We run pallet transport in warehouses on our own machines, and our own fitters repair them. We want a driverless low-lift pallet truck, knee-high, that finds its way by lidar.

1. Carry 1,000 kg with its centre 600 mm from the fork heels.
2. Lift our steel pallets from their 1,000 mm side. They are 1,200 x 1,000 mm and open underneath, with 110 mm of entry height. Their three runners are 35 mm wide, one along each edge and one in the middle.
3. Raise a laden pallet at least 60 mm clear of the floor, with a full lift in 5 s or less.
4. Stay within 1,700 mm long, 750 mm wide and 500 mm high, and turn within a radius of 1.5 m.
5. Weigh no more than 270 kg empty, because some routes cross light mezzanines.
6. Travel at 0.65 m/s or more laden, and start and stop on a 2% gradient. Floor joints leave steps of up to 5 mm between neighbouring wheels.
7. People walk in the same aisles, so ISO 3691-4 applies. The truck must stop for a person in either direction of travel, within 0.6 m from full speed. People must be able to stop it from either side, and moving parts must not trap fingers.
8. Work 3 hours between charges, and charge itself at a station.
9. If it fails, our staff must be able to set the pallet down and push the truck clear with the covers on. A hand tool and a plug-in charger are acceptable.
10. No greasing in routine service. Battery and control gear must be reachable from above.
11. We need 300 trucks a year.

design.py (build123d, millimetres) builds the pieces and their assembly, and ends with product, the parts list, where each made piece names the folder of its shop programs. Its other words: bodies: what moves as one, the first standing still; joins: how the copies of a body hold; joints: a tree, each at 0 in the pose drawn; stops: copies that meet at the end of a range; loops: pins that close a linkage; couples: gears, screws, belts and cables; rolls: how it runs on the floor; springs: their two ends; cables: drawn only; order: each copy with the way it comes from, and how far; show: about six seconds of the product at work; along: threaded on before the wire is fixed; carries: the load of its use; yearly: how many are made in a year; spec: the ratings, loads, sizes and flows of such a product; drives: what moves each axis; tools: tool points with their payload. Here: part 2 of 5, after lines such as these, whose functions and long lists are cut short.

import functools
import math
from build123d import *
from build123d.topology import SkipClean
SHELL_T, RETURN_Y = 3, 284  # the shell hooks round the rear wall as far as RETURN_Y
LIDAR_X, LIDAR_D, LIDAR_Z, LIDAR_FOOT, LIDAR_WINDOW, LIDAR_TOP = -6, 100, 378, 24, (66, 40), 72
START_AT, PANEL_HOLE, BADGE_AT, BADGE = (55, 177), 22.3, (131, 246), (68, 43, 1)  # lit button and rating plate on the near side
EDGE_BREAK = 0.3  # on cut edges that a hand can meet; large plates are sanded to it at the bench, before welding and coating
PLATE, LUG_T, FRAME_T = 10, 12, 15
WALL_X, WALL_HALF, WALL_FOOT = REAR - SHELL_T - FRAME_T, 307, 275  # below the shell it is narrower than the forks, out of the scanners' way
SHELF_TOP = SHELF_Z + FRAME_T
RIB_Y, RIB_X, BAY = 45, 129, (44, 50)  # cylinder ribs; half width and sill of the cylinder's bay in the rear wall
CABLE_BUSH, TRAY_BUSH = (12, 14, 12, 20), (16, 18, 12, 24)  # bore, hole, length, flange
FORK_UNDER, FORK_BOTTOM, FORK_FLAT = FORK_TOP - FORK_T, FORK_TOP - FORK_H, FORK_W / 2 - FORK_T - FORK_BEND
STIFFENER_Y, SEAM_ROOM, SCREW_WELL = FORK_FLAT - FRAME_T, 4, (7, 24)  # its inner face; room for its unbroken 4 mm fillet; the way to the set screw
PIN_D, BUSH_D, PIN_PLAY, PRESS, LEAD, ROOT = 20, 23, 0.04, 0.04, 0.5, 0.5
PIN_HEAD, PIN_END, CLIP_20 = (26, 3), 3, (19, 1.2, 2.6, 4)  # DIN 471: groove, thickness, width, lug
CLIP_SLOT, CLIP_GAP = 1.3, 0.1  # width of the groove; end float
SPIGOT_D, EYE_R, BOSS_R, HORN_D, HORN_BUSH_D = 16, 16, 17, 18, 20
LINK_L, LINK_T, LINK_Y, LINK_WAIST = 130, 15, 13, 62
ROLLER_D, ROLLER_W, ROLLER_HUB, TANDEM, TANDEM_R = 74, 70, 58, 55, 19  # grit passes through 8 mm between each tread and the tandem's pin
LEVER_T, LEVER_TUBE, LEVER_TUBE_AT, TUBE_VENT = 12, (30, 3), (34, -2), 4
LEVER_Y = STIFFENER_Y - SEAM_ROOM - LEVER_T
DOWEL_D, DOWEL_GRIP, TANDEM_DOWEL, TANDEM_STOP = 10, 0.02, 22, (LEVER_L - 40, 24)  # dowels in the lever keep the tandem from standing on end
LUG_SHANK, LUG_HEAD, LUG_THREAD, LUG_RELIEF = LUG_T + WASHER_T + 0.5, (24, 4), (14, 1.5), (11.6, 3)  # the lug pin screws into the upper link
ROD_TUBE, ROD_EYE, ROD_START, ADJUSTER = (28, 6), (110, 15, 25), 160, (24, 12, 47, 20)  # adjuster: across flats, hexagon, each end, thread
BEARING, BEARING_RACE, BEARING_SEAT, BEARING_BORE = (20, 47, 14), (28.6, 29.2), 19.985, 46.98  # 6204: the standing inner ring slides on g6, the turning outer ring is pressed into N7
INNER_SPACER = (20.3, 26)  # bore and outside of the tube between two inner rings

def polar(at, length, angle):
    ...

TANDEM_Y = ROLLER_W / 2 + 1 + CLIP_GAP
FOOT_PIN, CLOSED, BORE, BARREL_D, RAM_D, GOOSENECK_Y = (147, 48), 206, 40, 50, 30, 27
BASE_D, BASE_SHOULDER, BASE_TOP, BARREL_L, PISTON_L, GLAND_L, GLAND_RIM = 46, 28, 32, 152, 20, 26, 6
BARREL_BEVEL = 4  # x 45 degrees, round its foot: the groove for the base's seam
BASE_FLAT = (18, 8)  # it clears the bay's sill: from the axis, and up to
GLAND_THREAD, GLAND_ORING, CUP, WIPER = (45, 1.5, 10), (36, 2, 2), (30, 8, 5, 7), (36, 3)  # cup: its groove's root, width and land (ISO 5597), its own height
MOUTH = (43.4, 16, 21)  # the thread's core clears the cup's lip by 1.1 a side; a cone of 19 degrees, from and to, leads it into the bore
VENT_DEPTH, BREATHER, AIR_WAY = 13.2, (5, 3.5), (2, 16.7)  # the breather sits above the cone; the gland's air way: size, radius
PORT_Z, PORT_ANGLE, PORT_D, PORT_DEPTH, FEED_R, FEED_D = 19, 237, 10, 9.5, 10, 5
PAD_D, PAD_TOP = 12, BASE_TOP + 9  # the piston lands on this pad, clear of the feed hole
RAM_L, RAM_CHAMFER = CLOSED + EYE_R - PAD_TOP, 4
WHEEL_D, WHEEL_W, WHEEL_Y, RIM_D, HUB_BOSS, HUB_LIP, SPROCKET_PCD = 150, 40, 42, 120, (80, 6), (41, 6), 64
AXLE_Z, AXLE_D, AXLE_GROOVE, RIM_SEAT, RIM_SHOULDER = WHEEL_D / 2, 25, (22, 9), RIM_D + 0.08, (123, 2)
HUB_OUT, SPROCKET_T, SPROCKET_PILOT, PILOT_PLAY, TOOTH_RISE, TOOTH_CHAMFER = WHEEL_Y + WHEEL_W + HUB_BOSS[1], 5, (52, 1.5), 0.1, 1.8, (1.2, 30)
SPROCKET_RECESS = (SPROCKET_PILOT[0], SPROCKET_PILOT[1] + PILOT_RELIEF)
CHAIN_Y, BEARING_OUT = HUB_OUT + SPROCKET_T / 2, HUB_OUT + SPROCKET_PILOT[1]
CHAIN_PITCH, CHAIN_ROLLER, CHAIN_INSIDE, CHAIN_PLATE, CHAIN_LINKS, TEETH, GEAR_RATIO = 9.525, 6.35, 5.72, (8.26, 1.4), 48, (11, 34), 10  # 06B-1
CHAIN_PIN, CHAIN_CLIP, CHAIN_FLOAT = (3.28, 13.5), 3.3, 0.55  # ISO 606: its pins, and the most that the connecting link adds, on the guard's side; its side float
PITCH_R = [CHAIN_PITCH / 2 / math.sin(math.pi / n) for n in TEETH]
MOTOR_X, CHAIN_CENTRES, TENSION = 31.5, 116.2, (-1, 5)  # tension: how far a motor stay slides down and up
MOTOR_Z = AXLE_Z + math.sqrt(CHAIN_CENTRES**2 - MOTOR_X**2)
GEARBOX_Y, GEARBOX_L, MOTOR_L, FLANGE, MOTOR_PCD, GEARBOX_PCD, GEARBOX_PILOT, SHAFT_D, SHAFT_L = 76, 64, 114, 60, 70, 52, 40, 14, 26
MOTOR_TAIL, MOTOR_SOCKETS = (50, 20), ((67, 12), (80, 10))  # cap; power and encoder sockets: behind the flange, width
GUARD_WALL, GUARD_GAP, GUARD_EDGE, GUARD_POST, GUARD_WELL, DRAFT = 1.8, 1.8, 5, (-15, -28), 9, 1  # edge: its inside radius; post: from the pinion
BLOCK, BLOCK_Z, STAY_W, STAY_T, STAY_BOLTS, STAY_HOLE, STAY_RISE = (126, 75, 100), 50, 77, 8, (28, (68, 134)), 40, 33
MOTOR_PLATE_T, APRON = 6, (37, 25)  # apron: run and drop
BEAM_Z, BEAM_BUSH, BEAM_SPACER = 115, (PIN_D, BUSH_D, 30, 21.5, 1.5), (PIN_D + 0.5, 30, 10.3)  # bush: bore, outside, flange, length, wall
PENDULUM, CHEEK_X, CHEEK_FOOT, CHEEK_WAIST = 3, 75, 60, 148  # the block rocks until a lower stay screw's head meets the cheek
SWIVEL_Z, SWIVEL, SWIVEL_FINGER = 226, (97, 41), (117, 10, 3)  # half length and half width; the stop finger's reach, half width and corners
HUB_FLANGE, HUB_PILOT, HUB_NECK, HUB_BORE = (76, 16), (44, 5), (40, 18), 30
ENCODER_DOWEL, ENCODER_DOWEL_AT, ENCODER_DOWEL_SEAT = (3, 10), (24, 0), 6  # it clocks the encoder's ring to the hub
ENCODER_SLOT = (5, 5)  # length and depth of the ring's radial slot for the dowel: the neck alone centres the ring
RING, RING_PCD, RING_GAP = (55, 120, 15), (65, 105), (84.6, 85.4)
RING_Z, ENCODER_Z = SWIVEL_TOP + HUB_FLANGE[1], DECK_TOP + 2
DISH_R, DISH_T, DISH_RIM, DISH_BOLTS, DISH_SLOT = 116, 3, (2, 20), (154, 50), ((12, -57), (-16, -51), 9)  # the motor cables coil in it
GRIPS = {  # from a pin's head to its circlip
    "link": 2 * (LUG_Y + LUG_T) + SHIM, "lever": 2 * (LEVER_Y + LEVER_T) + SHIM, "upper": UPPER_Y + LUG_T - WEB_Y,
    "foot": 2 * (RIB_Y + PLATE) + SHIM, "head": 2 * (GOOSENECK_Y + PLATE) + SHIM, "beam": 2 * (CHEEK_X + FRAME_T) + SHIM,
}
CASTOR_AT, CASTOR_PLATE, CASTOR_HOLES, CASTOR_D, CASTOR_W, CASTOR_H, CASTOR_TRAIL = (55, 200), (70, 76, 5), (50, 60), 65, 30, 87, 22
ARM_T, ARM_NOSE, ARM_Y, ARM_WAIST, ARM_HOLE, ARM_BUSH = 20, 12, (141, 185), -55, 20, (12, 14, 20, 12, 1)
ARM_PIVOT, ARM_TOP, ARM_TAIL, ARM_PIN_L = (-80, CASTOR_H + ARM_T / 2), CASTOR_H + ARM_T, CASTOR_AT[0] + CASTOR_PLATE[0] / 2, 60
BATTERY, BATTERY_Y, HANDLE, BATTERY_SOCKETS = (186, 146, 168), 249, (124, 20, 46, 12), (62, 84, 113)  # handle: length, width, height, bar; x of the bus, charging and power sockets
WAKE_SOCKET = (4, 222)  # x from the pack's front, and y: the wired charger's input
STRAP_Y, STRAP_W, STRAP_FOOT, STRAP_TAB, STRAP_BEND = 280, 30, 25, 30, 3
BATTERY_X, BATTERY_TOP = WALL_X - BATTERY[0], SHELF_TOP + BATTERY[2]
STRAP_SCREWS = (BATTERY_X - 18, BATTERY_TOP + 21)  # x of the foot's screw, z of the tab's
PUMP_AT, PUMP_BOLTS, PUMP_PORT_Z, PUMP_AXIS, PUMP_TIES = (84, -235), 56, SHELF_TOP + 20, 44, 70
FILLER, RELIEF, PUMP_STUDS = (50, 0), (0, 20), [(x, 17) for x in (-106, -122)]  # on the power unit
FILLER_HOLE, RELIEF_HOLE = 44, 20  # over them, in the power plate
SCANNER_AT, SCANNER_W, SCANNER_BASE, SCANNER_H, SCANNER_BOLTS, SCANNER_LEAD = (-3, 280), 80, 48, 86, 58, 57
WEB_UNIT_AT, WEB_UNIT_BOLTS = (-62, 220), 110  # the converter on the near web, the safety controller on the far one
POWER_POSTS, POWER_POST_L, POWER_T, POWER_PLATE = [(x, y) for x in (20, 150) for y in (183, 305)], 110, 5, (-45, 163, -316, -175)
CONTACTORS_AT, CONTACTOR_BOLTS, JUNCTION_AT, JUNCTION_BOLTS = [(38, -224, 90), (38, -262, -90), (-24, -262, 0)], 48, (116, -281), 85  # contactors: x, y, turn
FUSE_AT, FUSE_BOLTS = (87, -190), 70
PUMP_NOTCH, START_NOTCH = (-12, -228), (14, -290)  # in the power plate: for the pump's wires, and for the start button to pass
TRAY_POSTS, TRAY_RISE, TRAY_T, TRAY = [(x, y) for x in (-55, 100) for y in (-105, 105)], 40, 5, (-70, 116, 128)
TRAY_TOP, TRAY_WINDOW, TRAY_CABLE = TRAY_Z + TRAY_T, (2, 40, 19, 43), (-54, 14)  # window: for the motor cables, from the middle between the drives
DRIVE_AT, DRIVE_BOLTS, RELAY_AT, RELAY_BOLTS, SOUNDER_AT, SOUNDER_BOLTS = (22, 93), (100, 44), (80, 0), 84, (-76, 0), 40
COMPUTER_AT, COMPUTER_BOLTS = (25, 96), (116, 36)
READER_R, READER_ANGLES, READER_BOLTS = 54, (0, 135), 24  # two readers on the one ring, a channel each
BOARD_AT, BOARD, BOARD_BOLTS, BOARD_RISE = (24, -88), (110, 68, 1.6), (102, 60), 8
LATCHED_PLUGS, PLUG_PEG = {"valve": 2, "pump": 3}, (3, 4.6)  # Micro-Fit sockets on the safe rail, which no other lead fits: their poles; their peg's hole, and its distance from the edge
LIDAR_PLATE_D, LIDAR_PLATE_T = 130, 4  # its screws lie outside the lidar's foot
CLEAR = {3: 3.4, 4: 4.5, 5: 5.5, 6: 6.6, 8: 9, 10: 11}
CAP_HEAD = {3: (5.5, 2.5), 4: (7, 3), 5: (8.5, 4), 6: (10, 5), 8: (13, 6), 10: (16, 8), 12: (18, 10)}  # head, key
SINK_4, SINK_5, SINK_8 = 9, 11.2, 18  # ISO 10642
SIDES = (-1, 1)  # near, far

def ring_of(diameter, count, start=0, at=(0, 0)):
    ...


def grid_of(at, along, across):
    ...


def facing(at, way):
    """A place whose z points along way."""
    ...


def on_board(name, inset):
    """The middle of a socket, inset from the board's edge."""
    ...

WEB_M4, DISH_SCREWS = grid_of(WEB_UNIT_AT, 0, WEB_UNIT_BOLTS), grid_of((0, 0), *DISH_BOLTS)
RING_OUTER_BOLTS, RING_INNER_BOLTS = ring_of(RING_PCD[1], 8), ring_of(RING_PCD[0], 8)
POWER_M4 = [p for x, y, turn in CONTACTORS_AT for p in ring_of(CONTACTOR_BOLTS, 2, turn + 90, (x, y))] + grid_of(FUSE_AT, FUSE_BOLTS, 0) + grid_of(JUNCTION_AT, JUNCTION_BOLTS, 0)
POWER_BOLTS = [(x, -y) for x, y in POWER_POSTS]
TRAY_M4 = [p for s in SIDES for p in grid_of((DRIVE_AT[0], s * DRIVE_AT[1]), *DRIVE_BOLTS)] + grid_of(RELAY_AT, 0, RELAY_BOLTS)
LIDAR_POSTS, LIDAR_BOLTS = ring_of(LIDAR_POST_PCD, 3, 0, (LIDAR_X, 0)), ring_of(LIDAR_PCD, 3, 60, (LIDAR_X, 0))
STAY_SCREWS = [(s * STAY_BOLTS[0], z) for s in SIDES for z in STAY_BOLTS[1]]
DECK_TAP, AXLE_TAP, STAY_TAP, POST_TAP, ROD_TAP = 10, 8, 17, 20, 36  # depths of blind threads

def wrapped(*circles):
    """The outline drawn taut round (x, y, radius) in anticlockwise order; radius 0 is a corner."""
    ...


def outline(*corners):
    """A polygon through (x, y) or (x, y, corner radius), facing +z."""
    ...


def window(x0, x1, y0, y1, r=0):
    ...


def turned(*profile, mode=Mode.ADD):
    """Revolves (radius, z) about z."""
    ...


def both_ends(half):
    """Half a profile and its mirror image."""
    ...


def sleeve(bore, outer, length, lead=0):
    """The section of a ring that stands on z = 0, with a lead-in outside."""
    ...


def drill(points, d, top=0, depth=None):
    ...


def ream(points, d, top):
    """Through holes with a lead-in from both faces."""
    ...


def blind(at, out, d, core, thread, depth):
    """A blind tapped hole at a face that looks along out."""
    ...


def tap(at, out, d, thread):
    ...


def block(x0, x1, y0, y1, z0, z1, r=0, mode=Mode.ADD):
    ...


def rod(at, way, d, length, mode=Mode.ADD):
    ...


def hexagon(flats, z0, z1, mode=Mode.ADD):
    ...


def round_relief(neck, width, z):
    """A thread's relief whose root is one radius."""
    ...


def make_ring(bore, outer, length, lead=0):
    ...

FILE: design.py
def make_lever_tube():
    with BuildPart() as tube:
        turned(*sleeve(LEVER_TUBE[0] - 2 * LEVER_TUBE[1], LEVER_TUBE[0], 2 * LEVER_Y))
        rod((0, 0, LEVER_Y), (1, 0, 0), TUBE_VENT, LEVER_TUBE[0], Mode.SUBTRACT)  # it lets the air out in welding
    return tube.part


LEVER_SPACER = (*INNER_SPACER, SEAM_ROOM - 0.8)  # the lever's end play takes up the stiffeners' welding tolerance


def make_lever_spacer():
    """It keeps the lever clear of the stiffener's fillet."""
    return make_ring(*LEVER_SPACER)


ADJUSTER_RELIEF = (16.4, 6)  # diameter, width


def make_rod_adjuster():
    """Two right-hand threads, 1.5 and 2.5 mm: one turn sets the rod by 1 mm."""
    flats, width, end, d = ADJUSTER
    (neck, relief), z0, z1 = ADJUSTER_RELIEF, width / 2, width / 2 + end
    half = [(0, z1), (d / 2 - 1.5, z1), (d / 2, z1 - 1.5)]
    with BuildPart() as adjuster:
        turned(*both_ends(half))
        rod((0, 0, -z0 - relief / 2), (0, 0, 1), neck + relief, width + relief)
        for s in SIDES:
            round_relief(neck, relief, s * (z0 + relief / 2))
        hexagon(flats, -z0, z0)
    return adjuster.part


def make_pin(grip):
    """A headed pin for a DIN 471 circlip; the head bears on z = 0."""
    (head, high), r, groove, end = PIN_HEAD, (PIN_D - PIN_PLAY) / 2, CLIP_20[0] / 2, -grip - PIN_END
    z0, z1 = -grip - CLIP_GAP, -grip - CLIP_GAP - CLIP_SLOT
    with BuildPart() as pin:
        turned((0, high), (head / 2, high), (head / 2, 0), (r, 0, ROOT), (r, z0), (groove, z0), (groove, z1), (r, z1), (r, end + LEAD), (r - LEAD, end), (0, end))
    return pin.part


def make_link_pin():
    return make_pin(GRIPS["link"])


def make_lever_pin():
    return make_pin(GRIPS["lever"])


def make_upper_pin():
    return make_pin(GRIPS["upper"])


def make_lug_pin():
    """A shoulder bolt; its shoulder bears on z = 0."""
    (flats, high), (neck, relief), r, thread = LUG_HEAD, LUG_RELIEF, (PIN_D - PIN_PLAY) / 2, LUG_THREAD[0] / 2
    with BuildPart() as pin:
        turned((0, -LUG_T), (thread - 1, -LUG_T), (thread, 1 - LUG_T), (thread, 0), (r - LEAD, 0), (r, LEAD), (r, LUG_SHANK, ROOT), (r + 1, LUG_SHANK), (r + 1, LUG_SHANK + 1), (0, LUG_SHANK + 1))
        round_relief(neck, relief, -relief / 2)
        hexagon(flats, LUG_SHANK, LUG_SHANK + high)
    return pin.part


def make_foot_pin():
    return make_pin(GRIPS["foot"])


def make_head_pin():
    return make_pin(GRIPS["head"])


SHAFT_HALF, SHAFT_GROOVE, SHAFT_SCREW_Y = FORK_FLAT, (18, 7), STIFFENER_Y + FRAME_T / 2


def make_lever_shaft():
    r, (groove, width), middle = (PIN_D - PIN_PLAY) / 2, SHAFT_GROOVE, SHAFT_SCREW_Y
    half = [(0, SHAFT_HALF), (r - LEAD, SHAFT_HALF), (r, SHAFT_HALF - LEAD), (r, middle + width / 2), (groove / 2, middle + width / 2), (groove / 2, middle - width / 2), (r, middle - width / 2)]
    with BuildPart() as shaft:
        turned(*both_ends(half))
    return shaft.part


HORN_PIN_L, CRANK_PIN_L = 2 * (LINK_Y + LINK_T), 2 * (LEVER_Y + LEVER_T) + SEAM_ROOM


def make_horn_pin():
    """Set in retaining compound, and shut in by the heel lugs."""
    with BuildPart() as pin:
        turned(*sleeve(0, HORN_D - PIN_PLAY, HORN_PIN_L, LEAD))
    return pin.part


def make_crank_pin():
    """Set in retaining compound, and shut in by the stiffeners."""
    with BuildPart() as pin:
        turned(*sleeve(0, PIN_D - PIN_PLAY, CRANK_PIN_L, LEAD))
    return pin.part


def make_roller_axle():
    """Its two ends are pressed into the tandem plates, up to its shoulders."""
    r, end = (SPIGOT_D + PRESS) / 2, TANDEM_Y + PLATE
    half = [(0, end), (r - LEAD, end), (r, end - LEAD), (r, TANDEM_Y, ROOT), (BEARING_SEAT / 2, TANDEM_Y)]
    with BuildPart() as axle:
        turned(*both_ends(half))
    return axle.part


ROLLER_SPACER = (*INNER_SPACER, ROLLER_W - 2 * BEARING[2])


def make_roller_spacer():
    return make_ring(*ROLLER_SPACER)


# ---- Cylinder
PORT_OUT = Vector(*polar((0, 0), 1, PORT_ANGLE), 0)
PORT_AT, FEED_AT = PORT_OUT * (BASE_D / 2) + Vector(0, 0, PORT_Z), PORT_OUT * FEED_R + Vector(0, 0, BASE_TOP)
PORT_DRILL, FEED_DEPTH = 14, BASE_TOP - PORT_Z
ROD_PLAY = 0.06
GLAND_SPIGOT, PISTON_D, FOOT_SPACER = BORE - ROD_PLAY, BORE - 0.1, (PIN_D + 0.5, 30, RIB_Y - BASE_D / 2 - 0.5)


def make_cylinder_base():
    r, spigot = BASE_D / 2, PISTON_D / 2
    with BuildPart() as base:
        turned((0, -EYE_R), (r - 1, -EYE_R), (r, 1 - EYE_R), (r, BASE_SHOULDER), (spigot, BASE_SHOULDER), (spigot, BASE_TOP - LEAD), (spigot - LEAD, BASE_TOP), (PAD_D / 2, BASE_TOP), (PAD_D / 2, PAD_TOP), (0, PAD_TOP))
        rod((0, -BARREL_D, 0), (0, 1, 0), BUSH_D, 2 * BARREL_D, Mode.SUBTRACT)
        block(BASE_FLAT[0], BASE_D, -r, r, -BASE_D, BASE_FLAT[1], mode=Mode.SUBTRACT)
        blind(PORT_AT, PORT_OUT, PORT_D, PORT_D - 1, PORT_DEPTH, PORT_DRILL)  # M10 x 1
        blind(FEED_AT, (0, 0, 1), FEED_D, FEED_D, 1, FEED_DEPTH)
    return base.part


def make_cylinder_barrel():
    (thread, _, length), (core, start, end) = GLAND_THREAD, MOUTH
    with BuildPart() as barrel:
        turned((BORE / 2, 0), (BARREL_D / 2 - BARREL_BEVEL, 0), (BARREL_D / 2, BARREL_BEVEL), (BARREL_D / 2, BARREL_L), (thread / 2, BARREL_L), (thread / 2, BARREL_L - length), (core / 2, BARREL_L - length), (core / 2, BARREL_L - start), (BORE / 2, BARREL_L - end))
        rod((0, 0, BARREL_L - VENT_DEPTH), (1, 0, 0), BREATHER[0], BARREL_D, Mode.SUBTRACT)
    return barrel.part


def make_ram():
    """Piston and rod in one; the piston's face is z = 0."""
    r, piston, (root, width, land, _) = (RAM_D - ROD_PLAY) / 2, PISTON_D / 2, CUP
    with BuildPart() as ram:
        turned((0, 0), (piston, 0), (piston, land), (root / 2, land), (root / 2, land + width), (piston, land + width), (piston, PISTON_L), (r, PISTON_L), (r, RAM_L - RAM_CHAMFER), (r - RAM_CHAMFER, RAM_L), (0, RAM_L))
        rod((0, -RAM_D, RAM_L - EYE_R), (0, 1, 0), BUSH_D, 2 * RAM_D, Mode.SUBTRACT)
    return ram.part


GLAND_RELIEF, GLAND_GROOVE, GLAND_PINS = (42.6, 2.5), (36.8, 2.8), (4, 43, 4)  # thread relief, O-ring groove, pin spanner holes


def make_gland():
    """Its rim bears on z = 0."""
    (thread, _, length), spigot, (neck, relief), (root, width) = GLAND_THREAD, GLAND_SPIGOT / 2, GLAND_RELIEF, GLAND_GROOVE
    groove = GLAND_ORING[2] - GLAND_L
    with BuildPart() as gland:
        turned((RAM_D / 2, -GLAND_L), (spigot - LEAD, -GLAND_L), (spigot, LEAD - GLAND_L), (spigot, groove), (root / 2, groove), (root / 2, groove + width), (spigot, groove + width), (spigot, 1 - length), (thread / 2 - 1, 1 - length), (thread / 2, 2 - length), (thread / 2, -relief), (neck / 2, -relief), (neck / 2, 0), (BARREL_D / 2, 0), (BARREL_D / 2, GLAND_RIM), (WIPER[0] / 2, GLAND_RIM), (WIPER[0] / 2, GLAND_RIM - WIPER[1]), (RAM_D / 2, GLAND_RIM - WIPER[1]))
        drill(ring_of(GLAND_PINS[1], 2), GLAND_PINS[0], GLAND_RIM, GLAND_PINS[2])
        blind((AIR_WAY[1], 0, -GLAND_L), (0, 0, -1), AIR_WAY[0], AIR_WAY[0], 1, GLAND_L - VENT_DEPTH + 1)  # from the rod side, past the O-ring
        blind((spigot, 0, -VENT_DEPTH), (1, 0, 0), AIR_WAY[0], AIR_WAY[0], 1, spigot - AIR_WAY[1])
    return gland.part


def make_foot_spacer():
    return make_ring(*FOOT_SPACER)


# ---- Drive carrier
def make_swivel_plate():
    """Its finger meets the steering stops."""
    (x, y), (reach, finger, r) = SWIVEL, SWIVEL_FINGER
    with BuildPart() as plate:
        extrude(outline(*both_ends([(reach, finger, r), (x, finger, 6), (x, y, 6), (-x, y, 6)])), FRAME_T)
        drill([(0, 0)], HUB_PILOT[0] + 0.3)
        drill(DISH_SCREWS, 4)
        with Locations(*[facing((x, y, 0), (0, 0, -1)) for x, y in RING_INNER_BOLTS]):
            CounterSinkHole(CLEAR[5] / 2, SINK_5 / 2, counter_sink_angle=90)
    return plate.part


CHEEK_HALF = polar(polar((0, 0), STAY_BOLTS[0], PENDULUM), BEAM_Z - STAY_BOLTS[1][0], PENDULUM + 90)[0] - CAP_HEAD[8][0] / 2


def make_cheek():
    """Two hang under the swivel plate, and hold the beam at both ends."""
    half = [(CHEEK_HALF, CHEEK_FOOT, 3), (CHEEK_HALF, CHEEK_WAIST, 30), (SWIVEL[1] - 4, SWIVEL_Z - 20, 30), (SWIVEL[1] - 4, SWIVEL_Z, 0)]
    with BuildPart() as cheek:
        extrude(outline(*half, *[(-y, z, r) for y, z, r in half[::-1]]), FRAME_T)
        ream([(0, BEAM_Z)], PIN_D, FRAME_T)
    return cheek.part


def make_cable_dish():
    (wall, high), (start, end, r), bore = DISH_RIM, DISH_SLOT, HUB_FLANGE[0] / 2 + 0.5
    lean = high * math.tan(math.radians(DRAFT))
    with BuildPart() as dish:
        turned((bore, 0), (DISH_R, 0), (DISH_R - lean, high), (DISH_R - lean - wall, high), (DISH_R - 2 * lean - wall, DISH_T, 1.5), (bore, DISH_T))
        for turn in (0, 180):
            extrude(Rot(0, 0, turn) * wrapped((*start, r), (*end, r)), DISH_T, dir=(0, 0, 1), mode=Mode.SUBTRACT)  # the cables come up here
        with Locations(*[(x, y, DISH_T) for x, y in DISH_SCREWS]):
            CounterSinkHole(CLEAR[4] / 2, SINK_4 / 2, counter_sink_angle=90)
    return dish.part


HUB_SEAT, HUB_PLAY = ENCODER_Z - RING_Z, 0.03


def make_steering_hub():
    """The ring's inner race stands on z = 0."""
    (flange, thick), (pilot, deep), (neck, high), spigot = HUB_FLANGE, HUB_PILOT, HUB_NECK, (RING[0] - HUB_PLAY) / 2
    top, neck = HUB_SEAT + high, (neck - HUB_PLAY) / 2
    with BuildPart() as hub:
        turned((HUB_BORE / 2, 1 - thick - deep), (HUB_BORE / 2 + 1, -thick - deep), (pilot / 2, -thick - deep), (pilot / 2, -thick), (flange / 2, -thick), (flange / 2, 0), (spigot, 0), (spigot, HUB_SEAT - LEAD), (spigot - LEAD, HUB_SEAT), (neck, HUB_SEAT), (neck, top - LEAD), (neck - LEAD, top), (HUB_BORE / 2 + 1, top), (HUB_BORE / 2, top - 1))
        drill(RING_INNER_BOLTS, CLEAR[5])
        blind((*ENCODER_DOWEL_AT, HUB_SEAT), (0, 0, 1), ENCODER_DOWEL[0] - DOWEL_GRIP, ENCODER_DOWEL[0] - DOWEL_GRIP, 1, ENCODER_DOWEL_SEAT)
    return hub.part


def make_beam():
    return make_pin(GRIPS["beam"])


def make_beam_spacer():
    """Faced to suit the cheeks as welded."""
    return make_ring(*BEAM_SPACER)


def make_axle_block():
    x, y = BLOCK[0] / 2, BLOCK[1] / 2
    with BuildPart() as body:
        block(-x, x, -y, y, BLOCK_Z, BLOCK_Z + BLOCK[2])
        chamfer(body.edges().filter_by(Axis.X, reverse=True), EDGE_BREAK)
        rod((-x, 0, BEAM_Z), (1, 0, 0), BUSH_D, BLOCK[0], Mode.SUBTRACT)
        rod((0, -y, AXLE_Z), (0, 1, 0), AXLE_D, BLOCK[1], Mode.SUBTRACT)
        rod((0, 0, BLOCK_Z), (0, 0, 1), 8, AXLE_Z - BLOCK_Z, Mode.SUBTRACT)  # set screw
        for s in SIDES:
            for at in STAY_SCREWS:
                tap((s * x, *at), (s, 0, 0), 8, STAY_TAP)
    return body.part


AXLE_SHOULDER, AXLE_END = WHEEL_Y + HUB_LIP[1], BEARING_OUT + PIN_END


def make_drive_axle():
    r, seat, groove, end = (AXLE_D - PIN_PLAY) / 2, BEARING_SEAT / 2, CLIP_20[0] / 2, AXLE_END
    z0, z1 = BEARING_OUT + CLIP_GAP, BEARING_OUT + CLIP_GAP + CLIP_SLOT
    half = [(0, end), (seat - LEAD, end), (seat, end - LEAD), (seat, z1), (groove, z1), (groove, z0), (seat, z0), (seat, AXLE_SHOULDER), (r, AXLE_SHOULDER), (r, AXLE_GROOVE[1] / 2), (AXLE_GROOVE[0] / 2, AXLE_GROOVE[1] / 2)]
    with BuildPart() as axle:
        turned(*both_ends(half))
        for s in SIDES:
            tap((0, 0, s * end), (0, 0, s), 4, AXLE_TAP)  # for the chain guards
    return axle.part


SPROCKET_BOLTS, HUB_L, HUB_TAP = ring_of(SPROCKET_PCD, 6), HUB_OUT - WHEEL_Y, 14
HUB_SPACER = (HUB_LIP[0], BEARING[1] - 0.2, BEARING_OUT - AXLE_SHOULDER - 2 * BEARING[2])
WHEEL_SPACER = (*INNER_SPACER, HUB_SPACER[2])


def make_wheel_hub():
    seat, (boss, _), (lip, deep), (shoulder, back) = BEARING_BORE / 2, HUB_BOSS, HUB_LIP, RIM_SHOULDER
    pilot, top = (SPROCKET_PILOT[0] - PILOT_PLAY) / 2, HUB_L + SPROCKET_PILOT[1]
    with BuildPart() as hub:
        turned((lip / 2, -back), (shoulder / 2, -back), (shoulder / 2, 0), (RIM_SEAT / 2, 0), (RIM_SEAT / 2, WHEEL_W - 1), (RIM_SEAT / 2 - 1, WHEEL_W), (boss / 2, WHEEL_W), (boss / 2, HUB_L), (pilot, HUB_L), (pilot, top), (seat + LEAD, top), (seat, top - LEAD), (seat, deep), (lip / 2, deep))
        chamfer([e for e in hub.edges().filter_by(GeomType.CIRCLE) if (round(2 * e.radius), round(e.arc_center.Z)) in ((shoulder, -back), (shoulder, 0), (boss, HUB_L))], EDGE_BREAK)
        for x, y in SPROCKET_BOLTS:
            tap((x, y, HUB_L), (0, 0, 1), 5, HUB_TAP)
    return hub.part


def make_hub_spacer():
    return make_ring(*HUB_SPACER)


def make_wheel_spacer():
    return make_ring(*WHEEL_SPACER)


def sprocket(teeth):
    """An 06B tooth outline, with a roller's seat on +x."""
    pitch_r, seat, step = CHAIN_PITCH / 2 / math.sin(math.pi / teeth), CHAIN_ROLLER / 2 + 0.1, 360 / teeth
    edges = []
    for k in range(teeth):
        roller, tips = polar((0, 0), pitch_r, k * step), [polar((0, 0), pitch_r + TOOTH_RISE, (k + a) * step) for a in (-0.44, 0.44, 0.56)]
        ends = [polar(roller, seat, k * step + 180 + a) for a in (66 - step / 4, 0, step / 4 - 66)]
        edges += [Edge.make_line(tips[0], ends[0]), Edge.make_three_point_arc(*ends), Edge.make_line(ends[2], tips[1]), Edge.make_line(tips[1], tips[2])]
    return Face(Wire(edges))


def make_wheel_sprocket():
    """The hub's pilot centres it; it bears only on the boss, and keeps the bearings in."""
    (wide, angle), tip = TOOTH_CHAMFER, PITCH_R[1] + TOOTH_RISE
    drop = 2 * wide * math.tan(math.radians(angle))
    with BuildPart() as wheel:
        extrude(sprocket(TEETH[1]), SPROCKET_T, dir=(0, 0, 1))
        for z, s in ((0, 1), (SPROCKET_T, -1)):
            turned((tip - wide, z), (tip + wide, z), (tip + wide, z + s * drop), mode=Mode.SUBTRACT)  # the teeth lead into the chain
        drill([(0, 0)], HUB_LIP[0])
        rod((0, 0, 0), (0, 0, 1), *SPROCKET_RECESS, Mode.SUBTRACT)
        with Locations(*[(x, y, SPROCKET_T) for x, y in SPROCKET_BOLTS]):
            CounterSinkHole(CLEAR[5] / 2, SINK_5 / 2, counter_sink_angle=90)
    return wheel.part


GUARD_Y = (WHEEL_Y + WHEEL_W + 1.5, CHAIN_Y + CHAIN_PIN[1] / 2 + CHAIN_CLIP + CHAIN_FLOAT)  # its rim, and the inside of its face
GUARD_SCREWS = (((0, AXLE_Z), AXLE_END), ((MOTOR_X + GUARD_POST[0], MOTOR_Z + GUARD_POST[1]), GEARBOX_Y + MOTOR_PLATE_T))  # in the axle's end, and in the motor plate


def drafted(section, z0, z1, draft=DRAFT):
    return extrude(Pos(0, 0, z0) * section, z1 - z0, dir=(0, 0, 1), taper=draft, mode=Mode.PRIVATE).solid()


def slid(x, z, r):
    """In the chain guard: what a circle sweeps as the motor stay slides."""
    return wrapped((-x, z + TENSION[0], r), (-x, z + TENSION[1], r))


def chain_case(wall):
    """The room for the chain and the gearbox's shaft, with wall added all round."""
    (rim_y, face), (small, large) = GUARD_Y, [r + CHAIN_PLATE[0] / 2 + GUARD_GAP + wall for r in PITCH_R]
    case = drafted(wrapped((0, AXLE_Z, large), (-MOTOR_X, MOTOR_Z + TENSION[1], small)), rim_y, face + wall)
    return case.fillet(GUARD_EDGE + wall, case.edges().group_by(Axis.Z)[-1]) + drafted(slid(MOTOR_X, MOTOR_Z, SHAFT_D / 2 + GUARD_GAP + wall), face, GEARBOX_Y + SHAFT_L + 1 + wall)


def guard_wells(r, floor):
    """At the guard's two screws, from floor above their seats."""
    ((_, axle_z), axle_y), (post, plate_y) = GUARD_SCREWS
    sections = ((Pos(0, axle_z) * Face(Wire.make_circle(r)), axle_y), (slid(*post, r), plate_y))
    return [drafted(section, y + floor, GUARD_Y[1] + GUARD_WALL, -DRAFT) for section, y in sections]


def make_chain_guard():
    """Wheel and motor plate close its back. Its x is the truck's -x, its y the height, and its z runs outward."""
    with BuildPart() as guard:
        add(chain_case(GUARD_WALL))
        add(chain_case(0), mode=Mode.SUBTRACT)
        add(guard_wells(GUARD_WELL / 2 + GUARD_WALL, 0))
        add(guard_wells(GUARD_WELL / 2, GUARD_WALL) + guard_wells(CLEAR[4] / 2, 0), mode=Mode.SUBTRACT)
    return guard.part


def make_motor_stay():
    """Its slots set the chain's tension. It backs the motor plate over its whole height, against the chain's pull."""
    half, out, low, top = STAY_W / 2, GEARBOX_Y + MOTOR_PLATE_T, MOTOR_Z - STAY_RISE, MOTOR_Z + STAY_RISE
    arch = low - APRON[1]  # over the tyre
    with BuildPart() as stay:
        with BuildSketch():
            add(outline((-half, BLOCK_Z + 2, 5), (half, BLOCK_Z + 2, 5), (half, arch, 12), (out, arch), (out, top), (out - 30, top, 10), (-half, low - 4, 10)))
            with Locations((0, BEAM_Z - sum(TENSION) / 2)):
                Circle(STAY_HOLE / 2, mode=Mode.SUBTRACT)
            with Locations(*[(y, z - sum(TENSION) / 2) for y, z in STAY_SCREWS]):
                SlotCenterToCenter(TENSION[1] - TENSION[0], CLEAR[8], rotation=90, mode=Mode.SUBTRACT)
        extrude(amount=STAY_T)
    return stay.part


GEARBOX_BOLTS, MOTOR_BOLTS = ring_of(GEARBOX_PCD, 4, 45), ring_of(MOTOR_PCD, 4, 45)


def make_motor_plate():
    """Its apron runs down beside the tyre, and closes the chain guard."""
    reach, (run, drop) = BLOCK[0] / 2 - MOTOR_X, APRON
    with BuildPart() as plate:
        extrude(outline((-FLANGE / 2, -STAY_RISE, 6), (reach - run, -STAY_RISE, 40), (reach, -STAY_RISE - drop, 3), (reach, STAY_RISE), (-FLANGE / 2, STAY_RISE, 6)), MOTOR_PLATE_T)
        drill([(0, 0)], GEARBOX_PILOT + 0.2)
        drill([GUARD_POST], 4)
        with Locations(*[facing((x, y, 0), (0, 0, -1)) for x, y in GEARBOX_BOLTS]):
            CounterSinkHole(CLEAR[5] / 2, SINK_5 / 2, counter_sink_angle=90)
    return plate.part


# ---- Carriers of the electrics
STRAP_TOP = BATTERY_TOP - SHELL_T  # it lies in a groove of the battery's case

def make_battery_strap():
    t, r, front, foot, tab = SHELL_T, STRAP_BEND, BATTERY_X + SHELL_T, BATTERY_X - STRAP_FOOT, BATTERY_TOP + STRAP_TAB
    with BuildPart() as strap:
        extrude(outline((foot, SHELF_TOP), (front, SHELF_TOP, r + t), (front, STRAP_TOP, r), (WALL_X, STRAP_TOP, r + t), (WALL_X, tab), (WALL_X - t, tab), (WALL_X - t, STRAP_TOP + t, r), (front - t, STRAP_TOP + t, r + t), (front - t, SHELF_TOP + t, r), (foot, SHELF_TOP + t)), STRAP_W)
        rod((STRAP_SCREWS[0], SHELF_TOP - 1, STRAP_W / 2), (0, 1, 0), CLEAR[6], 2 * t, Mode.SUBTRACT)
        rod((WALL_X + 1, STRAP_SCREWS[1], STRAP_W / 2), (-1, 0, 0), CLEAR[6], 2 * t, Mode.SUBTRACT)
    return strap.part


def make_power_plate():
    (front, rear, outer, inner), (x, y), (half, deep) = POWER_PLATE, PUMP_NOTCH, START_NOTCH
    notch = [(START_AT[0] + s * half, v, 3) for s in SIDES for v in (outer, deep)[::-s]]
    with BuildPart() as plate:
        extrude(outline((front, outer, 28), *notch, (rear, outer, 8), (rear, inner, 4), (x, inner, 4), (x, y, 4), (front, y, 4)), POWER_T)
        drill(POWER_BOLTS, CLEAR[6])
        for (x, y), d in ((FILLER, FILLER_HOLE), (RELIEF, RELIEF_HOLE)):
            drill([(PUMP_AT[0] + x, PUMP_AT[1] + y)], d)
        drill(POWER_M4, 4)
    return plate.part


def make_tray():
    with BuildPart() as tray:
        extrude(window(*TRAY[:2], -TRAY[2], TRAY[2], 10), TRAY_T)
        for turn in (0, 180):
            extrude(Pos(DRIVE_AT[0], 0) * Rot(0, 0, turn) * window(*TRAY_WINDOW, 8), TRAY_T, mode=Mode.SUBTRACT)
        drill([TRAY_CABLE], TRAY_BUSH[1])
        drill(TRAY_POSTS, CLEAR[5])
        drill(TRAY_M4 + LIDAR_POSTS, 4)
    return tray.part


def make_lidar_plate():
    with BuildPart() as plate:
        rod((LIDAR_X, 0, 0), (0, 0, 1), LIDAR_PLATE_D, LIDAR_PLATE_T)
        drill([(LIDAR_X, 0)], 30)  # for the lidar's plug
        drill(LIDAR_BOLTS, CLEAR[4])
        with Locations(*[(x, y, LIDAR_PLATE_T) for x, y in LIDAR_POSTS]):
            CounterSinkHole(CLEAR[4] / 2, SINK_4 / 2, counter_sink_angle=90)
    return plate.part


def make_io_board():
    with BuildPart() as board:
        with BuildSketch():
            Rectangle(*BOARD[:2])
        extrude(amount=BOARD[2])
        drill(grid_of((0, 0), *BOARD_BOLTS), 3.2)
        drill([on_board(name, PLUG_PEG[1]) for name in LATCHED_PLUGS], PLUG_PEG[0])
    return board.part


# ---- Standard parts
def make_cap_screw(d, length):
    head, key = CAP_HEAD[d]
    with BuildPart() as screw:
        turned((0, -length), (d / 2 - 0.1 * d, -length), (d / 2, 0.1 * d - length), (d / 2, 0), (head / 2, 0), (head / 2, 0.9 * d), (head / 2 - 0.1 * d, d), (0, d))
        hexagon(key, 0.45 * d, d, Mode.SUBTRACT)
    return screw.part


def make_button_screw(d, length, flange=0):
    head, high, key = {5: (9.5, 2.75, 3), 6: (10.5, 3.3, 4), 8: (14, 4.4, 5)}[d]
    with BuildPart() as screw:
        turned((0, -length), (d / 2 - 0.5, -length), (d / 2, 0.5 - length), (d / 2, 0), (head / 2, 0), (head / 2, 0.15 * high), (0.42 * head, 0.55 * high), (0.25 * head, high), (0, high))
        if flange:
            rod((0, 0, 0), (0, 0, 1), flange, 0.2 * d)
        hexagon(key, 0.3 * high, high, Mode.SUBTRACT)
    return screw.part


def make_shoulder_screw():
    """ISO 7379; its shoulder bears on z = 0."""
    r = ARM_BUSH[0] / 2 - 0.015
    with BuildPart() as screw:
        turned((0, -16), (4, -16), (5, -15), (5, -3), (4, -3), (4, 0), (r - 0.4, 0), (r, 0.4), (r, ARM_PIN_L), (9, ARM_PIN_L), (9, ARM_PIN_L + 7), (8, ARM_PIN_L + 8), (0, ARM_PIN_L + 8))
        hexagon(6, ARM_PIN_L + 3, ARM_PIN_L + 8, Mode.SUBTRACT)
    return screw.part


def make_breather():
    with BuildPart() as breather:
        rod((0, 0, 0), (0, 0, -1), *BREATHER)
        hexagon(8, 0, 3)
        turned((0, 3), (3.5, 3), (3, 5, 1), (0, 5))  # sintered filter
        drill([(0, 0)], 2, -BREATHER[1], 3)
    return breather.part


def make_sunk_screw(d, length):
    with BuildPart() as screw:
        turned((0, -length), (d / 2 - 0.5, -length), (d / 2, 0.5 - length), (d / 2, -0.62 * d), (1.12 * d, 0), (0, 0))
        hexagon({4: 2.5, 5: 3, 8: 5}[d], -0.4 * d, 0, Mode.SUBTRACT)
    return screw.part


def make_set_screw(d, length):
    with BuildPart() as screw:
        turned((0, -length), (0.35 * d, -length), (d / 2, 0.15 * d - length), (d / 2, 0), (0, 0))
        hexagon(d / 2, -0.4 * d, 0, Mode.SUBTRACT)
    return screw.part


def make_nut(d, flats, high):
    with BuildPart() as nut:
        hexagon(flats, 0, high)
        drill([(0, 0)], d)
    return nut.part


def make_standoff(d, flats, length, stud):
    with BuildPart() as post:
        hexagon(flats, 0, length)
        rod((0, 0, 0), (0, 0, -1), d, stud)
        rod((0, 0, length), (0, 0, -1), d, min(length - 2, 14), Mode.SUBTRACT)
    return post.part


def make_circlip(groove, thick, width, lug):
    r = groove / 2
    with BuildPart() as clip:
        with BuildSketch():
            with Locations((0, 0.2 * width)):
                Circle(r + 0.8 * width)
            add(window(-1.45 * lug, 1.45 * lug, -r - lug, -0.6 * r))
            Circle(r + lug, mode=Mode.INTERSECT)
            Circle(r, mode=Mode.SUBTRACT)
            add(window(-0.45 * lug, 0.45 * lug, -2 * r, 0), mode=Mode.SUBTRACT)
            with Locations(*grid_of((0, -r - 0.3 * lug), 1.9 * lug, 0)):
                Circle(lug / 4.5, mode=Mode.SUBTRACT)  # for the pliers
        extrude(amount=thick)
    return clip.part


def make_flanged_bush(bore, outer, flange, length, wall):
    with BuildPart() as bush:
        turned((bore / 2, wall - length), (outer / 2 - 0.3, wall - length), (outer / 2, wall + 0.8 - length), (outer / 2, 0), (flange / 2, 0), (flange / 2, wall), (bore / 2, wall))
    return bush.part


def make_o_ring(bore, cord):
    with BuildPart() as ring:
        Torus((bore + cord) / 2, cord / 2)
    return ring.part


def make_piston_cup():
    root, _, _, high = CUP
    with BuildPart() as cup:  # the lips face the oil
        turned((root / 2, 0), (root / 2 + 1.2, 0), (root / 2 + 2.5, high / 2), (BORE / 2 - 1, 0), (BORE / 2 + 0.6, 0), (BORE / 2 - 0.1, high), (root / 2, high))
    return cup.part


def make_wiper():
    outer, high = WIPER
    with BuildPart() as wiper:
        turned((RAM_D / 2 + 0.5, 0), (outer / 2, 0), (outer / 2, high), (RAM_D / 2 - 0.45, high + 1), (RAM_D / 2 - 0.45, high - 1))
    return wiper.part


def make_cable_bush(bore, hole, length, flange):
    """Its flange bears on z = 0."""
    with BuildPart() as bush:
        turned((bore / 2, 1 - length), (hole / 2 - 0.3, 1 - length), (hole / 2, 1.8 - length), (hole / 2, 0), (flange / 2, 0), (flange / 2, 1), (bore / 2, 1))
    return bush.part


def make_dowel(d, length):
    with BuildPart() as dowel:
        turned(*sleeve(0, d, length, d / 10))
    return dowel.part


# ---- Bought units: running gear
def make_roller_hub():
    half, seat, bore = ROLLER_W / 2, ROLLER_W / 2 - BEARING[2], BEARING_BORE / 2
    with BuildPart() as hub:
        turned(*both_ends([(ROLLER_HUB / 2, half), (bore + LEAD, half), (bore, half - LEAD), (bore, seat), (HUB_LIP[0] / 2, seat)]))
    return hub.part


def make_tyre(bore, outer, width):
    with BuildPart() as tyre:
        turned((bore / 2, 0), (outer / 2, 0, 3), (outer / 2, width, 3), (bore / 2, width))
    return tyre.part


def make_slewing_inner_ring():
    with BuildPart() as ring:
        turned(*sleeve(RING[0], RING_GAP[0], RING[2]))
        turned((RING_GAP[0] / 2 - 1, 3.5), (RING_PCD[0] / 2 + 14, RING[2] / 2), (RING_GAP[0] / 2 - 1, RING[2] - 3.5))  # the rollers, as one
        drill(RING_INNER_BOLTS, 5)
    return ring.part


def make_slewing_outer_ring():
    with BuildPart() as ring:
        turned(*sleeve(RING_GAP[1], RING[1], RING[2], 0.6))
        turned((RING_GAP[0] / 2 - 1, 3.4), (RING_PCD[0] / 2 + 14.1, RING[2] / 2), (RING_GAP[0] / 2 - 1, RING[2] - 3.4), mode=Mode.SUBTRACT)
        drill(RING_OUTER_BOLTS, CLEAR[5])
        drill(RING_OUTER_BOLTS, 9.5, 0, 5.4)
    return ring.part


def make_servo_case():
    """Front face on z = 0; brake and encoder at the tail, angled sockets on top."""
    half, (cap, tail) = FLANGE / 2, MOTOR_TAIL
    with BuildPart() as case:
        block(-half, half, -half, half, tail - MOTOR_L, 0, 5)
        for x, y in grid_of((0, 0), 52, 52):
            block(x - 6, x + 6, y - 6, y + 6, -MOTOR_L, -6, 3, Mode.SUBTRACT)  # room for the flange screws
        turned((0, -MOTOR_L), (cap / 2, -MOTOR_L, 8), (cap / 2, tail - MOTOR_L), (0, tail - MOTOR_L))
        rod((0, 0, 0), (0, 0, 1), 50, 3)
        for back, width in MOTOR_SOCKETS:
            block(-20, -4, half, half + 10, -back - width / 2, -back + width / 2, 2)
        rod((0, 0, -40), (0, 0, 1), SHAFT_D + 0.1, 50, Mode.SUBTRACT)
        rod((0, 0, -70), (0, 0, 1), 30.4, 55, Mode.SUBTRACT)
        drill(MOTOR_BOLTS, CLEAR[4], 0, 7)
    return case.part


def make_servo_rotor():
    with BuildPart() as rotor:
        turned((0, -69.9), (15, -69.9), (15, -15.1), (SHAFT_D / 2, -15.1), (SHAFT_D / 2, 25), (0, 25))
    return rotor.part


COUPLING_SCREW = (11.5, 3.5, 10 - GEARBOX_L)


def make_gearbox_case():
    """Output face on z = 0."""
    half = FLANGE / 2
    with BuildPart() as case:
        rod((0, 0, 0), (0, 0, -1), FLANGE - 1, GEARBOX_L)
        block(-half, half, -half, half, -GEARBOX_L, 18 - GEARBOX_L, 5)
        rod((0, 0, 0), (0, 0, 1), GEARBOX_PILOT, 3)
        turned((0, -GEARBOX_L), (25, -GEARBOX_L), (25, 3.5 - GEARBOX_L), (17.2, 3.5 - GEARBOX_L), (17.2, -27.6), (20.1, -27.6), (20.1, -13.9), (7.05, -13.9), (7.05, 3), (0, 3), mode=Mode.SUBTRACT)
        drill(GEARBOX_BOLTS, 5, 0, 12)
        drill(MOTOR_BOLTS, 4, -GEARBOX_L, 12)
        rod(COUPLING_SCREW, (0, 1, 0), 8, FLANGE, Mode.SUBTRACT)  # for the coupling's key
    return case.part


def make_gearbox_input():
    """A slit collar clamps the motor's shaft."""
    x, y, z = COUPLING_SCREW
    with BuildPart() as hub:
        turned((SHAFT_D / 2, z - 6), (17, z - 6), (17, z + 6), (12, z + 6), (12, -28), (0, -28), (0, -32), (SHAFT_D / 2, -32))
        block(0, 18, -0.5, 0.5, z - 6, -33, mode=Mode.SUBTRACT)
        for start, d in ((-18, 4), (0, CLEAR[4]), (y, 7.5)):
            rod((x, start, z), (0, 1, 0), d, FLANGE, Mode.SUBTRACT)
    return hub.part


KEY, KEY_Z = (5, 14), 11.5  # DIN 6885 A


def make_key():
    with BuildPart() as key:
        with BuildSketch(Plane.YZ.offset(SHAFT_D / 2 - 3)):
            with Locations((0, KEY_Z)):
                SlotOverall(KEY[1], KEY[0], rotation=90)
        extrude(amount=KEY[0])
    return key.part


def make_gearbox_output():
    with BuildPart() as output:
        turned((0, -27.5), (20, -27.5), (20, -14), (SHAFT_D / 2, -14), (SHAFT_D / 2, SHAFT_L), (0, SHAFT_L))
        add(make_key(), mode=Mode.SUBTRACT)
    return output.part


PINION_HUB, PINION_SCREW_Z = 8, 9


def make_pinion():
    """In the gearbox's own coordinates."""
    with BuildPart() as pinion:
        extrude(Pos(0, 0, HUB_OUT - GEARBOX_Y) * sprocket(TEETH[0]), SPROCKET_T, dir=(0, 0, 1))
        rod((0, 0, HUB_OUT - GEARBOX_Y), (0, 0, -1), 23.6, PINION_HUB)
        drill([(0, 0)], SHAFT_D)
        block(0, SHAFT_D / 2 + 2.3, -KEY[0] / 2, KEY[0] / 2, 0, 30, mode=Mode.SUBTRACT)
        rod((0, 0, PINION_SCREW_Z), (-1, 0, 0), 4, 15, Mode.SUBTRACT)
    return pinion.part


def chain_pins():
    """From the wheel at the origin to the pinion on +x, and back."""
    (small, large), (r_small, r_large) = TEETH, PITCH_R
    lean = math.degrees(math.asin((r_large - r_small) / CHAIN_CENTRES))
    run, wrap = CHAIN_CENTRES * math.cos(math.radians(lean)) / CHAIN_PITCH, small * (0.5 - lean / 180)
    legs = (
        (run, lambda s: polar(polar((0, 0), r_large, 90 - lean), s * CHAIN_PITCH, -lean)),
        (wrap, lambda s: polar((CHAIN_CENTRES, 0), r_small, 90 - lean - s * 360 / small)),
        (run, lambda s: polar(polar((CHAIN_CENTRES, 0), r_small, lean - 90), s * CHAIN_PITCH, 180 + lean)),
        (CHAIN_LINKS, lambda s: polar((0, 0), r_large, lean - 90 - s * 360 / large)),
    )
    pins = []
    for s in range(CHAIN_LINKS):
        for length, place in legs:
            if s < length:
                pins.append(place(s))
                break
            s -= length
    return pins


def make_chain():
    pins, (high, thick), inside = chain_pins(), CHAIN_PLATE, CHAIN_INSIDE / 2
    links = [wrapped((*a, high / 2), (*b, high / 2)) for a, b in zip(pins, pins[1:] + pins[:1])]
    with BuildPart() as chain:
        with BuildSketch(Plane.XY.offset(-inside)):
            with Locations(*pins):
                Circle(CHAIN_ROLLER / 2)
        extrude(amount=CHAIN_INSIDE)
        for z, first in ((inside, 0), (inside + thick, 1), (-inside - thick, 0), (-inside - 2 * thick, 1)):
            extrude([Pos(0, 0, z) * link for link in links[first::2]], thick, dir=(0, 0, 1))
        with BuildSketch():
            with Locations(*pins):
                Circle(CHAIN_PIN[0] / 2)
        extrude(amount=CHAIN_PIN[1] / 2, both=True)
    return chain.part


def make_castor_plate():
    length, width, t = CASTOR_PLATE
    with BuildPart() as plate:
        block(-length / 2, length / 2, -width / 2, width / 2, -t, 0, 8)
        turned((0, -t), (26, -t), (26, -12), (7, -12), (7, -18), (10, -18), (10, -20), (0, -20))  # race and king pin
        drill(grid_of((0, 0), *CASTOR_HOLES), CLEAR[8])
    return plate.part


CASTOR_AXLE = (CASTOR_TRAIL, CASTOR_D / 2 - CASTOR_H)


def make_castor_fork():
    inner, leg = CASTOR_W / 2 + 1, 4
    with BuildPart() as fork:
        block(-26, 26, -inner - leg, inner + leg, -17.9, -12.05, 3)
        for y in (-inner, inner + leg):
            extrude(Plane.XZ.offset(-y) * wrapped((22, -15, 0), (-22, -15, 0), (*CASTOR_AXLE, 12)), leg)
        rod((CASTOR_AXLE[0], -inner - leg - 2, CASTOR_AXLE[1]), (0, 1, 0), 10, 2 * (inner + leg + 2))
        drill([(0, 0)], 14.1, -15, 10)
    return fork.part


def make_castor_wheel():
    r, half = CASTOR_D / 2, CASTOR_W / 2
    with BuildPart() as wheel:
        turned(*both_ends([(5.05, half + 0.8), (10, half + 0.8), (10, half - 3), (r - 8, half - 3), (r - 8, half), (r, half, 4)]))
    return wheel.part


# ---- Bought units: hydraulics and electrics
PUMP_TIE_HOLES = grid_of((0, PUMP_AXIS), PUMP_TIES, PUMP_TIES)


def pump_flange(x):
    extrude(Plane.YZ.offset(x) * window(-42, 42, PUMP_AXIS - 42, PUMP_AXIS + 42, 6), 5, dir=(1, 0, 0))
    for y, z in PUMP_TIE_HOLES:
        rod((x, y, z), (1, 0, 0), CLEAR[6], 5, Mode.SUBTRACT)


def make_pump_block():
    """Gear pump with relief, check and lowering valves; it stands on z = 0."""
    with BuildPart() as pump:
        block(-20, 20, -42, 42, 0, 2 * PUMP_AXIS, 1)
        rod((0, -42, PUMP_AXIS), (0, -1, 0), 28, 40)  # lowering solenoid
        rod((0, -82, PUMP_AXIS), (0, -1, 0), 10, 6)  # its hand screw opens the valve without power
        with BuildSketch(Plane.XZ.offset(84)):
            with Locations((0, PUMP_AXIS)):
                RegularPolygon(2, 6, major_radius=False)
        extrude(amount=4, mode=Mode.SUBTRACT)
        block(-8, 8, -70, -54, PUMP_AXIS, PUMP_AXIS + 24, 2)  # its plug
        for y, z in PUMP_TIE_HOLES:
            rod((-20, y, z), (1, 0, 0), 6, 40, Mode.SUBTRACT)
        rod((*RELIEF, 88), (0, 0, 1), 14, 10)  # relief valve
        drill(grid_of((0, 0), 0, PUMP_BOLTS), 8, 0, 14)
        rod((0, 42, PUMP_PORT_Z - SHELF_TOP), (0, -1, 0), PORT_D, 12, Mode.SUBTRACT)
    return pump.part


def make_pump_motor():
    with BuildPart() as motor:
        revolve(Pos(0, 0, PUMP_AXIS) * outline((-20, 0), (-20, 40), (-138, 40, 8), (-138, 0)), Axis((0, 0, PUMP_AXIS), (1, 0, 0)))
        pump_flange(-25)
        for at in PUMP_STUDS:
            rod((*at, 70), (0, 0, 1), 8, 22)  # terminals
    return motor.part


def make_oil_tank():
    with BuildPart() as tank:
        revolve(Pos(0, 0, PUMP_AXIS) * outline((20, 0), (20, 41), (80, 41, 10), (80, 0)), Axis((0, 0, PUMP_AXIS), (1, 0, 0)))
        pump_flange(20)
        rod((*FILLER, 80), (0, 0, 1), 18, POWER_POST_L - 70)  # the filler's neck comes up through the power plate
        rod((*FILLER, POWER_POST_L + 10), (0, 0, 1), 24, 14)  # cap with breather and dipstick
    return tank.part


ELBOW_R, ELBOW_RISE, UNION_L = 17, 20, 20  # the hose's nut turns 7 clear of the barrel and its seam
HOSE_THREAD, HOSE_NUT, FERRULE = (12, 1.5, 8), (14, 6), (13, 31)  # ISO 8434-1, 6 L: thread and its length; the nut's flats and the ferrule's size, each with its end beyond the cone


def make_hose_elbow():
    """Screwed in along -z; the hose leaves along +x."""
    with BuildPart() as elbow:
        rod((0, 0, -7), (0, 0, 1), PORT_D, ELBOW_R + 7)
        block(-7, 7, -7, 7, ELBOW_R - 7, ELBOW_R + 7, 2)
        rod((0, 0, ELBOW_R), (1, 0, 0), HOSE_THREAD[0], ELBOW_RISE)
        rod((0, 0, ELBOW_R), (1, 0, 0), FEED_D, ELBOW_RISE, Mode.SUBTRACT)
        rod((0, 0, ELBOW_R + 2), (0, 0, -1), FEED_D, 2 * ELBOW_R, Mode.SUBTRACT)
    return elbow.part


def make_hose_end():
    """Swivel nut and swaged ferrule; it seats on z = 0."""
    (d, _, thread), (flats, high) = HOSE_THREAD, HOSE_NUT
    with BuildPart() as end:
        hexagon(flats, -thread, high)
        rod((0, 0, high), (0, 0, 1), FERRULE[0], FERRULE[1] - high)
        rod((0, 0, 0), (0, 0, -1), d, thread, Mode.SUBTRACT)
        drill([(0, 0)], FEED_D)
    return end.part


def make_hose_union():
    with BuildPart() as union:
        rod((0, 0, -8), (0, 0, 1), PORT_D, 8)
        hexagon(14, 0, 7)
        rod((0, 0, 0), (0, 0, 1), HOSE_THREAD[0], UNION_L)
        drill([(0, 0)], FEED_D)
    return union.part


BUS_X, CHARGE_X, PLUG_X = (x - BATTERY_X for x in BATTERY_SOCKETS)  # on the pack


def make_battery():
    (length, width, high), (span, wide, rise, bar) = BATTERY, HANDLE
    with BuildPart() as pack:
        block(0, length, -width / 2, width / 2, 0, high, 6)
        fillet(pack.edges().group_by(Axis.Z)[-1], 4)
        groove = window(-5, length + 5, 0, high + 5) - outline((SHELL_T, -1), (length + 6, -1), (length + 6, high - SHELL_T), (SHELL_T, high - SHELL_T, STRAP_BEND + 1))
        extrude(Plane.XZ.offset(BATTERY_Y - STRAP_Y) * groove, STRAP_W / 2 + 0.3, both=True, mode=Mode.SUBTRACT)
        for inset, mode in ((0, Mode.ADD), (bar, Mode.SUBTRACT)):  # carrying handle
            x0, x1, top = (length - span) / 2 + inset, (length + span) / 2 - inset, high + rise - inset
            extrude(Plane.XZ * outline((x0, high), (x1, high), (x1, top, 18 - inset), (x0, top, 18 - inset)), wide / 2, both=True, mode=mode)
        block(PLUG_X - 17, PLUG_X + 17, -66, -36, high, high + 22, 2)  # power socket
        block(PLUG_X - 15, PLUG_X + 15, -66, -48, high + 3, high + 19, mode=Mode.SUBTRACT)
        block(CHARGE_X - 10, CHARGE_X + 10, -66, -42, high, high + 14, 2)
        block(BUS_X - 7, BUS_X + 7, -66, -48, high, high + 14, 2)
        block(WAKE_SOCKET[0], WAKE_SOCKET[0] + 20, WAKE_SOCKET[1] - BATTERY_Y - 9, WAKE_SOCKET[1] - BATTERY_Y + 9, high, high + 14, 2)
    return pack.part


def make_battery_plug():
    with BuildPart() as plug:
        block(PLUG_X - 15 - PRESS / 2, PLUG_X + 15 + PRESS / 2, -92, -48, BATTERY[2] + 3, BATTERY[2] + 19, 1)
    return plug.part


def flanged_case(length, width, high, bolts, body):
    """A case on a foot, for M4 screws."""
    block(-length / 2, length / 2, -width / 2, width / 2, 0, 3, 3)
    block(-body[0] / 2, body[0] / 2, -body[1] / 2, body[1] / 2, 0, high, 2)
    drill(grid_of((0, 0), *bolts), CLEAR[4], 0, 4)


def fins(length, width, top, count):
    with Locations((0, 0, top)):
        with GridLocations(0, width / count, 1, count):
            Box(length, width / count / 2, 8, mode=Mode.SUBTRACT)


def make_servo_drive():
    with BuildPart() as drive:
        flanged_case(110, 60, 30, DRIVE_BOLTS, (88, 58))
        fins(88, 50, 30, 7)
        block(-41, -21, -36, -29, 10, 24)  # motor and brake
        block(-18, -6, -36, -29, 12, 22)  # encoder
        for s in SIDES:
            block(s * 44, s * 49, -10, 10, 6, 18)  # stop request, torque off, brake supply and release, and encoder repeat
        block(-36, -4, 29, 36, 8, 24)  # supply
        block(8, 30, 29, 36, 10, 22)  # CAN and 24 V
    return drive.part


def make_computer():
    with BuildPart() as computer:
        flanged_case(126, 52, 34, COMPUTER_BOLTS, (104, 50))
        fins(104, 44, 34, 6)
        for x, y in ((-36, -27), (-12, -27), (-36, 27), (16, 27), (37, 27)):
            block(x - 8, x + 8, y - 2, y + 2, 16, 28)  # lidar; supply and CAN; safety controller; drive; battery
        for y in (-10, 0):
            rod((-52, y, 26), (-1, 0, 0), 6, 6)  # aerial sockets
    return computer.part


def make_safety_relay():
    with BuildPart() as relay:
        flanged_case(45, 94, 22, (0, RELAY_BOLTS), (45, 72))
        for s in SIDES:
            block(-21, 21, s * 23, s * 33, 22, 28)  # plug-in terminals
    return relay.part


def make_safety_controller():
    with BuildPart() as controller:
        flanged_case(45, WEB_UNIT_BOLTS + 12, 68, (0, WEB_UNIT_BOLTS), (45, 90))
        for s in SIDES:
            block(-21, 21, s * 45, s * 50, 12, 62)  # plug-in terminals
    return controller.part


def make_sounder():
    with BuildPart() as sounder:
        extrude(wrapped((0, -SOUNDER_BOLTS / 2, 5), (0, 0, 15), (0, SOUNDER_BOLTS / 2, 5), (0, 0, 15)), 3)
        rod((0, 0, 0), (0, 0, 1), 29, 20)
        drill([(0, 0)], 6, 20, 4)
        drill(grid_of((0, 0), 0, SOUNDER_BOLTS), CLEAR[4])
    return sounder.part


def make_contactor():
    with BuildPart() as contactor:
        flanged_case(34, 58, 42, (0, CONTACTOR_BOLTS), (34, 38))
        for y in (-11, 11):
            rod((0, y, 42), (0, 0, 1), 10, 12)  # main studs with their nuts
        block(8, 16, -5, 5, 42, 50)  # coil plug
    return contactor.part


def make_junction_block():
    with BuildPart() as junction:
        flanged_case(94, 34, 20, (JUNCTION_BOLTS, 0), (76, 34))
    return junction.part


def make_fuse_holder():
    with BuildPart() as holder:
        flanged_case(80, 28, 18, (FUSE_BOLTS, 0), (60, 28))
        block(-12, 12, -12, 2, 18, 26, 2)  # main fuse
        block(-12, 8, 6, 11, 18, 30, 1)  # control fuse
        for x in (-22, 22):
            rod((x, 0, 18), (0, 0, 1), 10, 14)
    return holder.part


def make_converter():
    with BuildPart() as converter:
        flanged_case(48, WEB_UNIT_BOLTS + 12, 30, (0, WEB_UNIT_BOLTS), (48, 90))
        fins(48, 56, 30, 7)
        for s in SIDES:
            block(-21, 21, s * 45, s * 50, 12, 26)  # 48 V in and 24 V out above, the enable input below
    return converter.part


def make_encoder_ring():
    with BuildPart() as ring:
        turned((HUB_NECK[0] / 2, 0), (40.7, 0), (40.7, 10), (28, 10), (28, HUB_NECK[1]), (HUB_NECK[0] / 2, HUB_NECK[1]))
        rod((0, 0, 14), (-1, 0, 0), 4, 30, Mode.SUBTRACT)
        with BuildSketch():
            with Locations(ENCODER_DOWEL_AT):
                SlotOverall(ENCODER_SLOT[0], ENCODER_DOWEL[0] + HUB_PLAY)
        extrude(amount=ENCODER_SLOT[1], mode=Mode.SUBTRACT)
    return ring.part


def make_encoder_reader():
    with BuildPart() as reader:
        block(-13, 12, -17.5, 17.5, 0, 12, 2)
        drill(grid_of((0, 0), 0, READER_BOLTS), CLEAR[3])
    return reader.part


SCANNER_GLASS, SCANNER_CABLE_Z = (56, 64, SCANNER_H - 30, SCANNER_H - 6), -32  # bore, outside, from and to
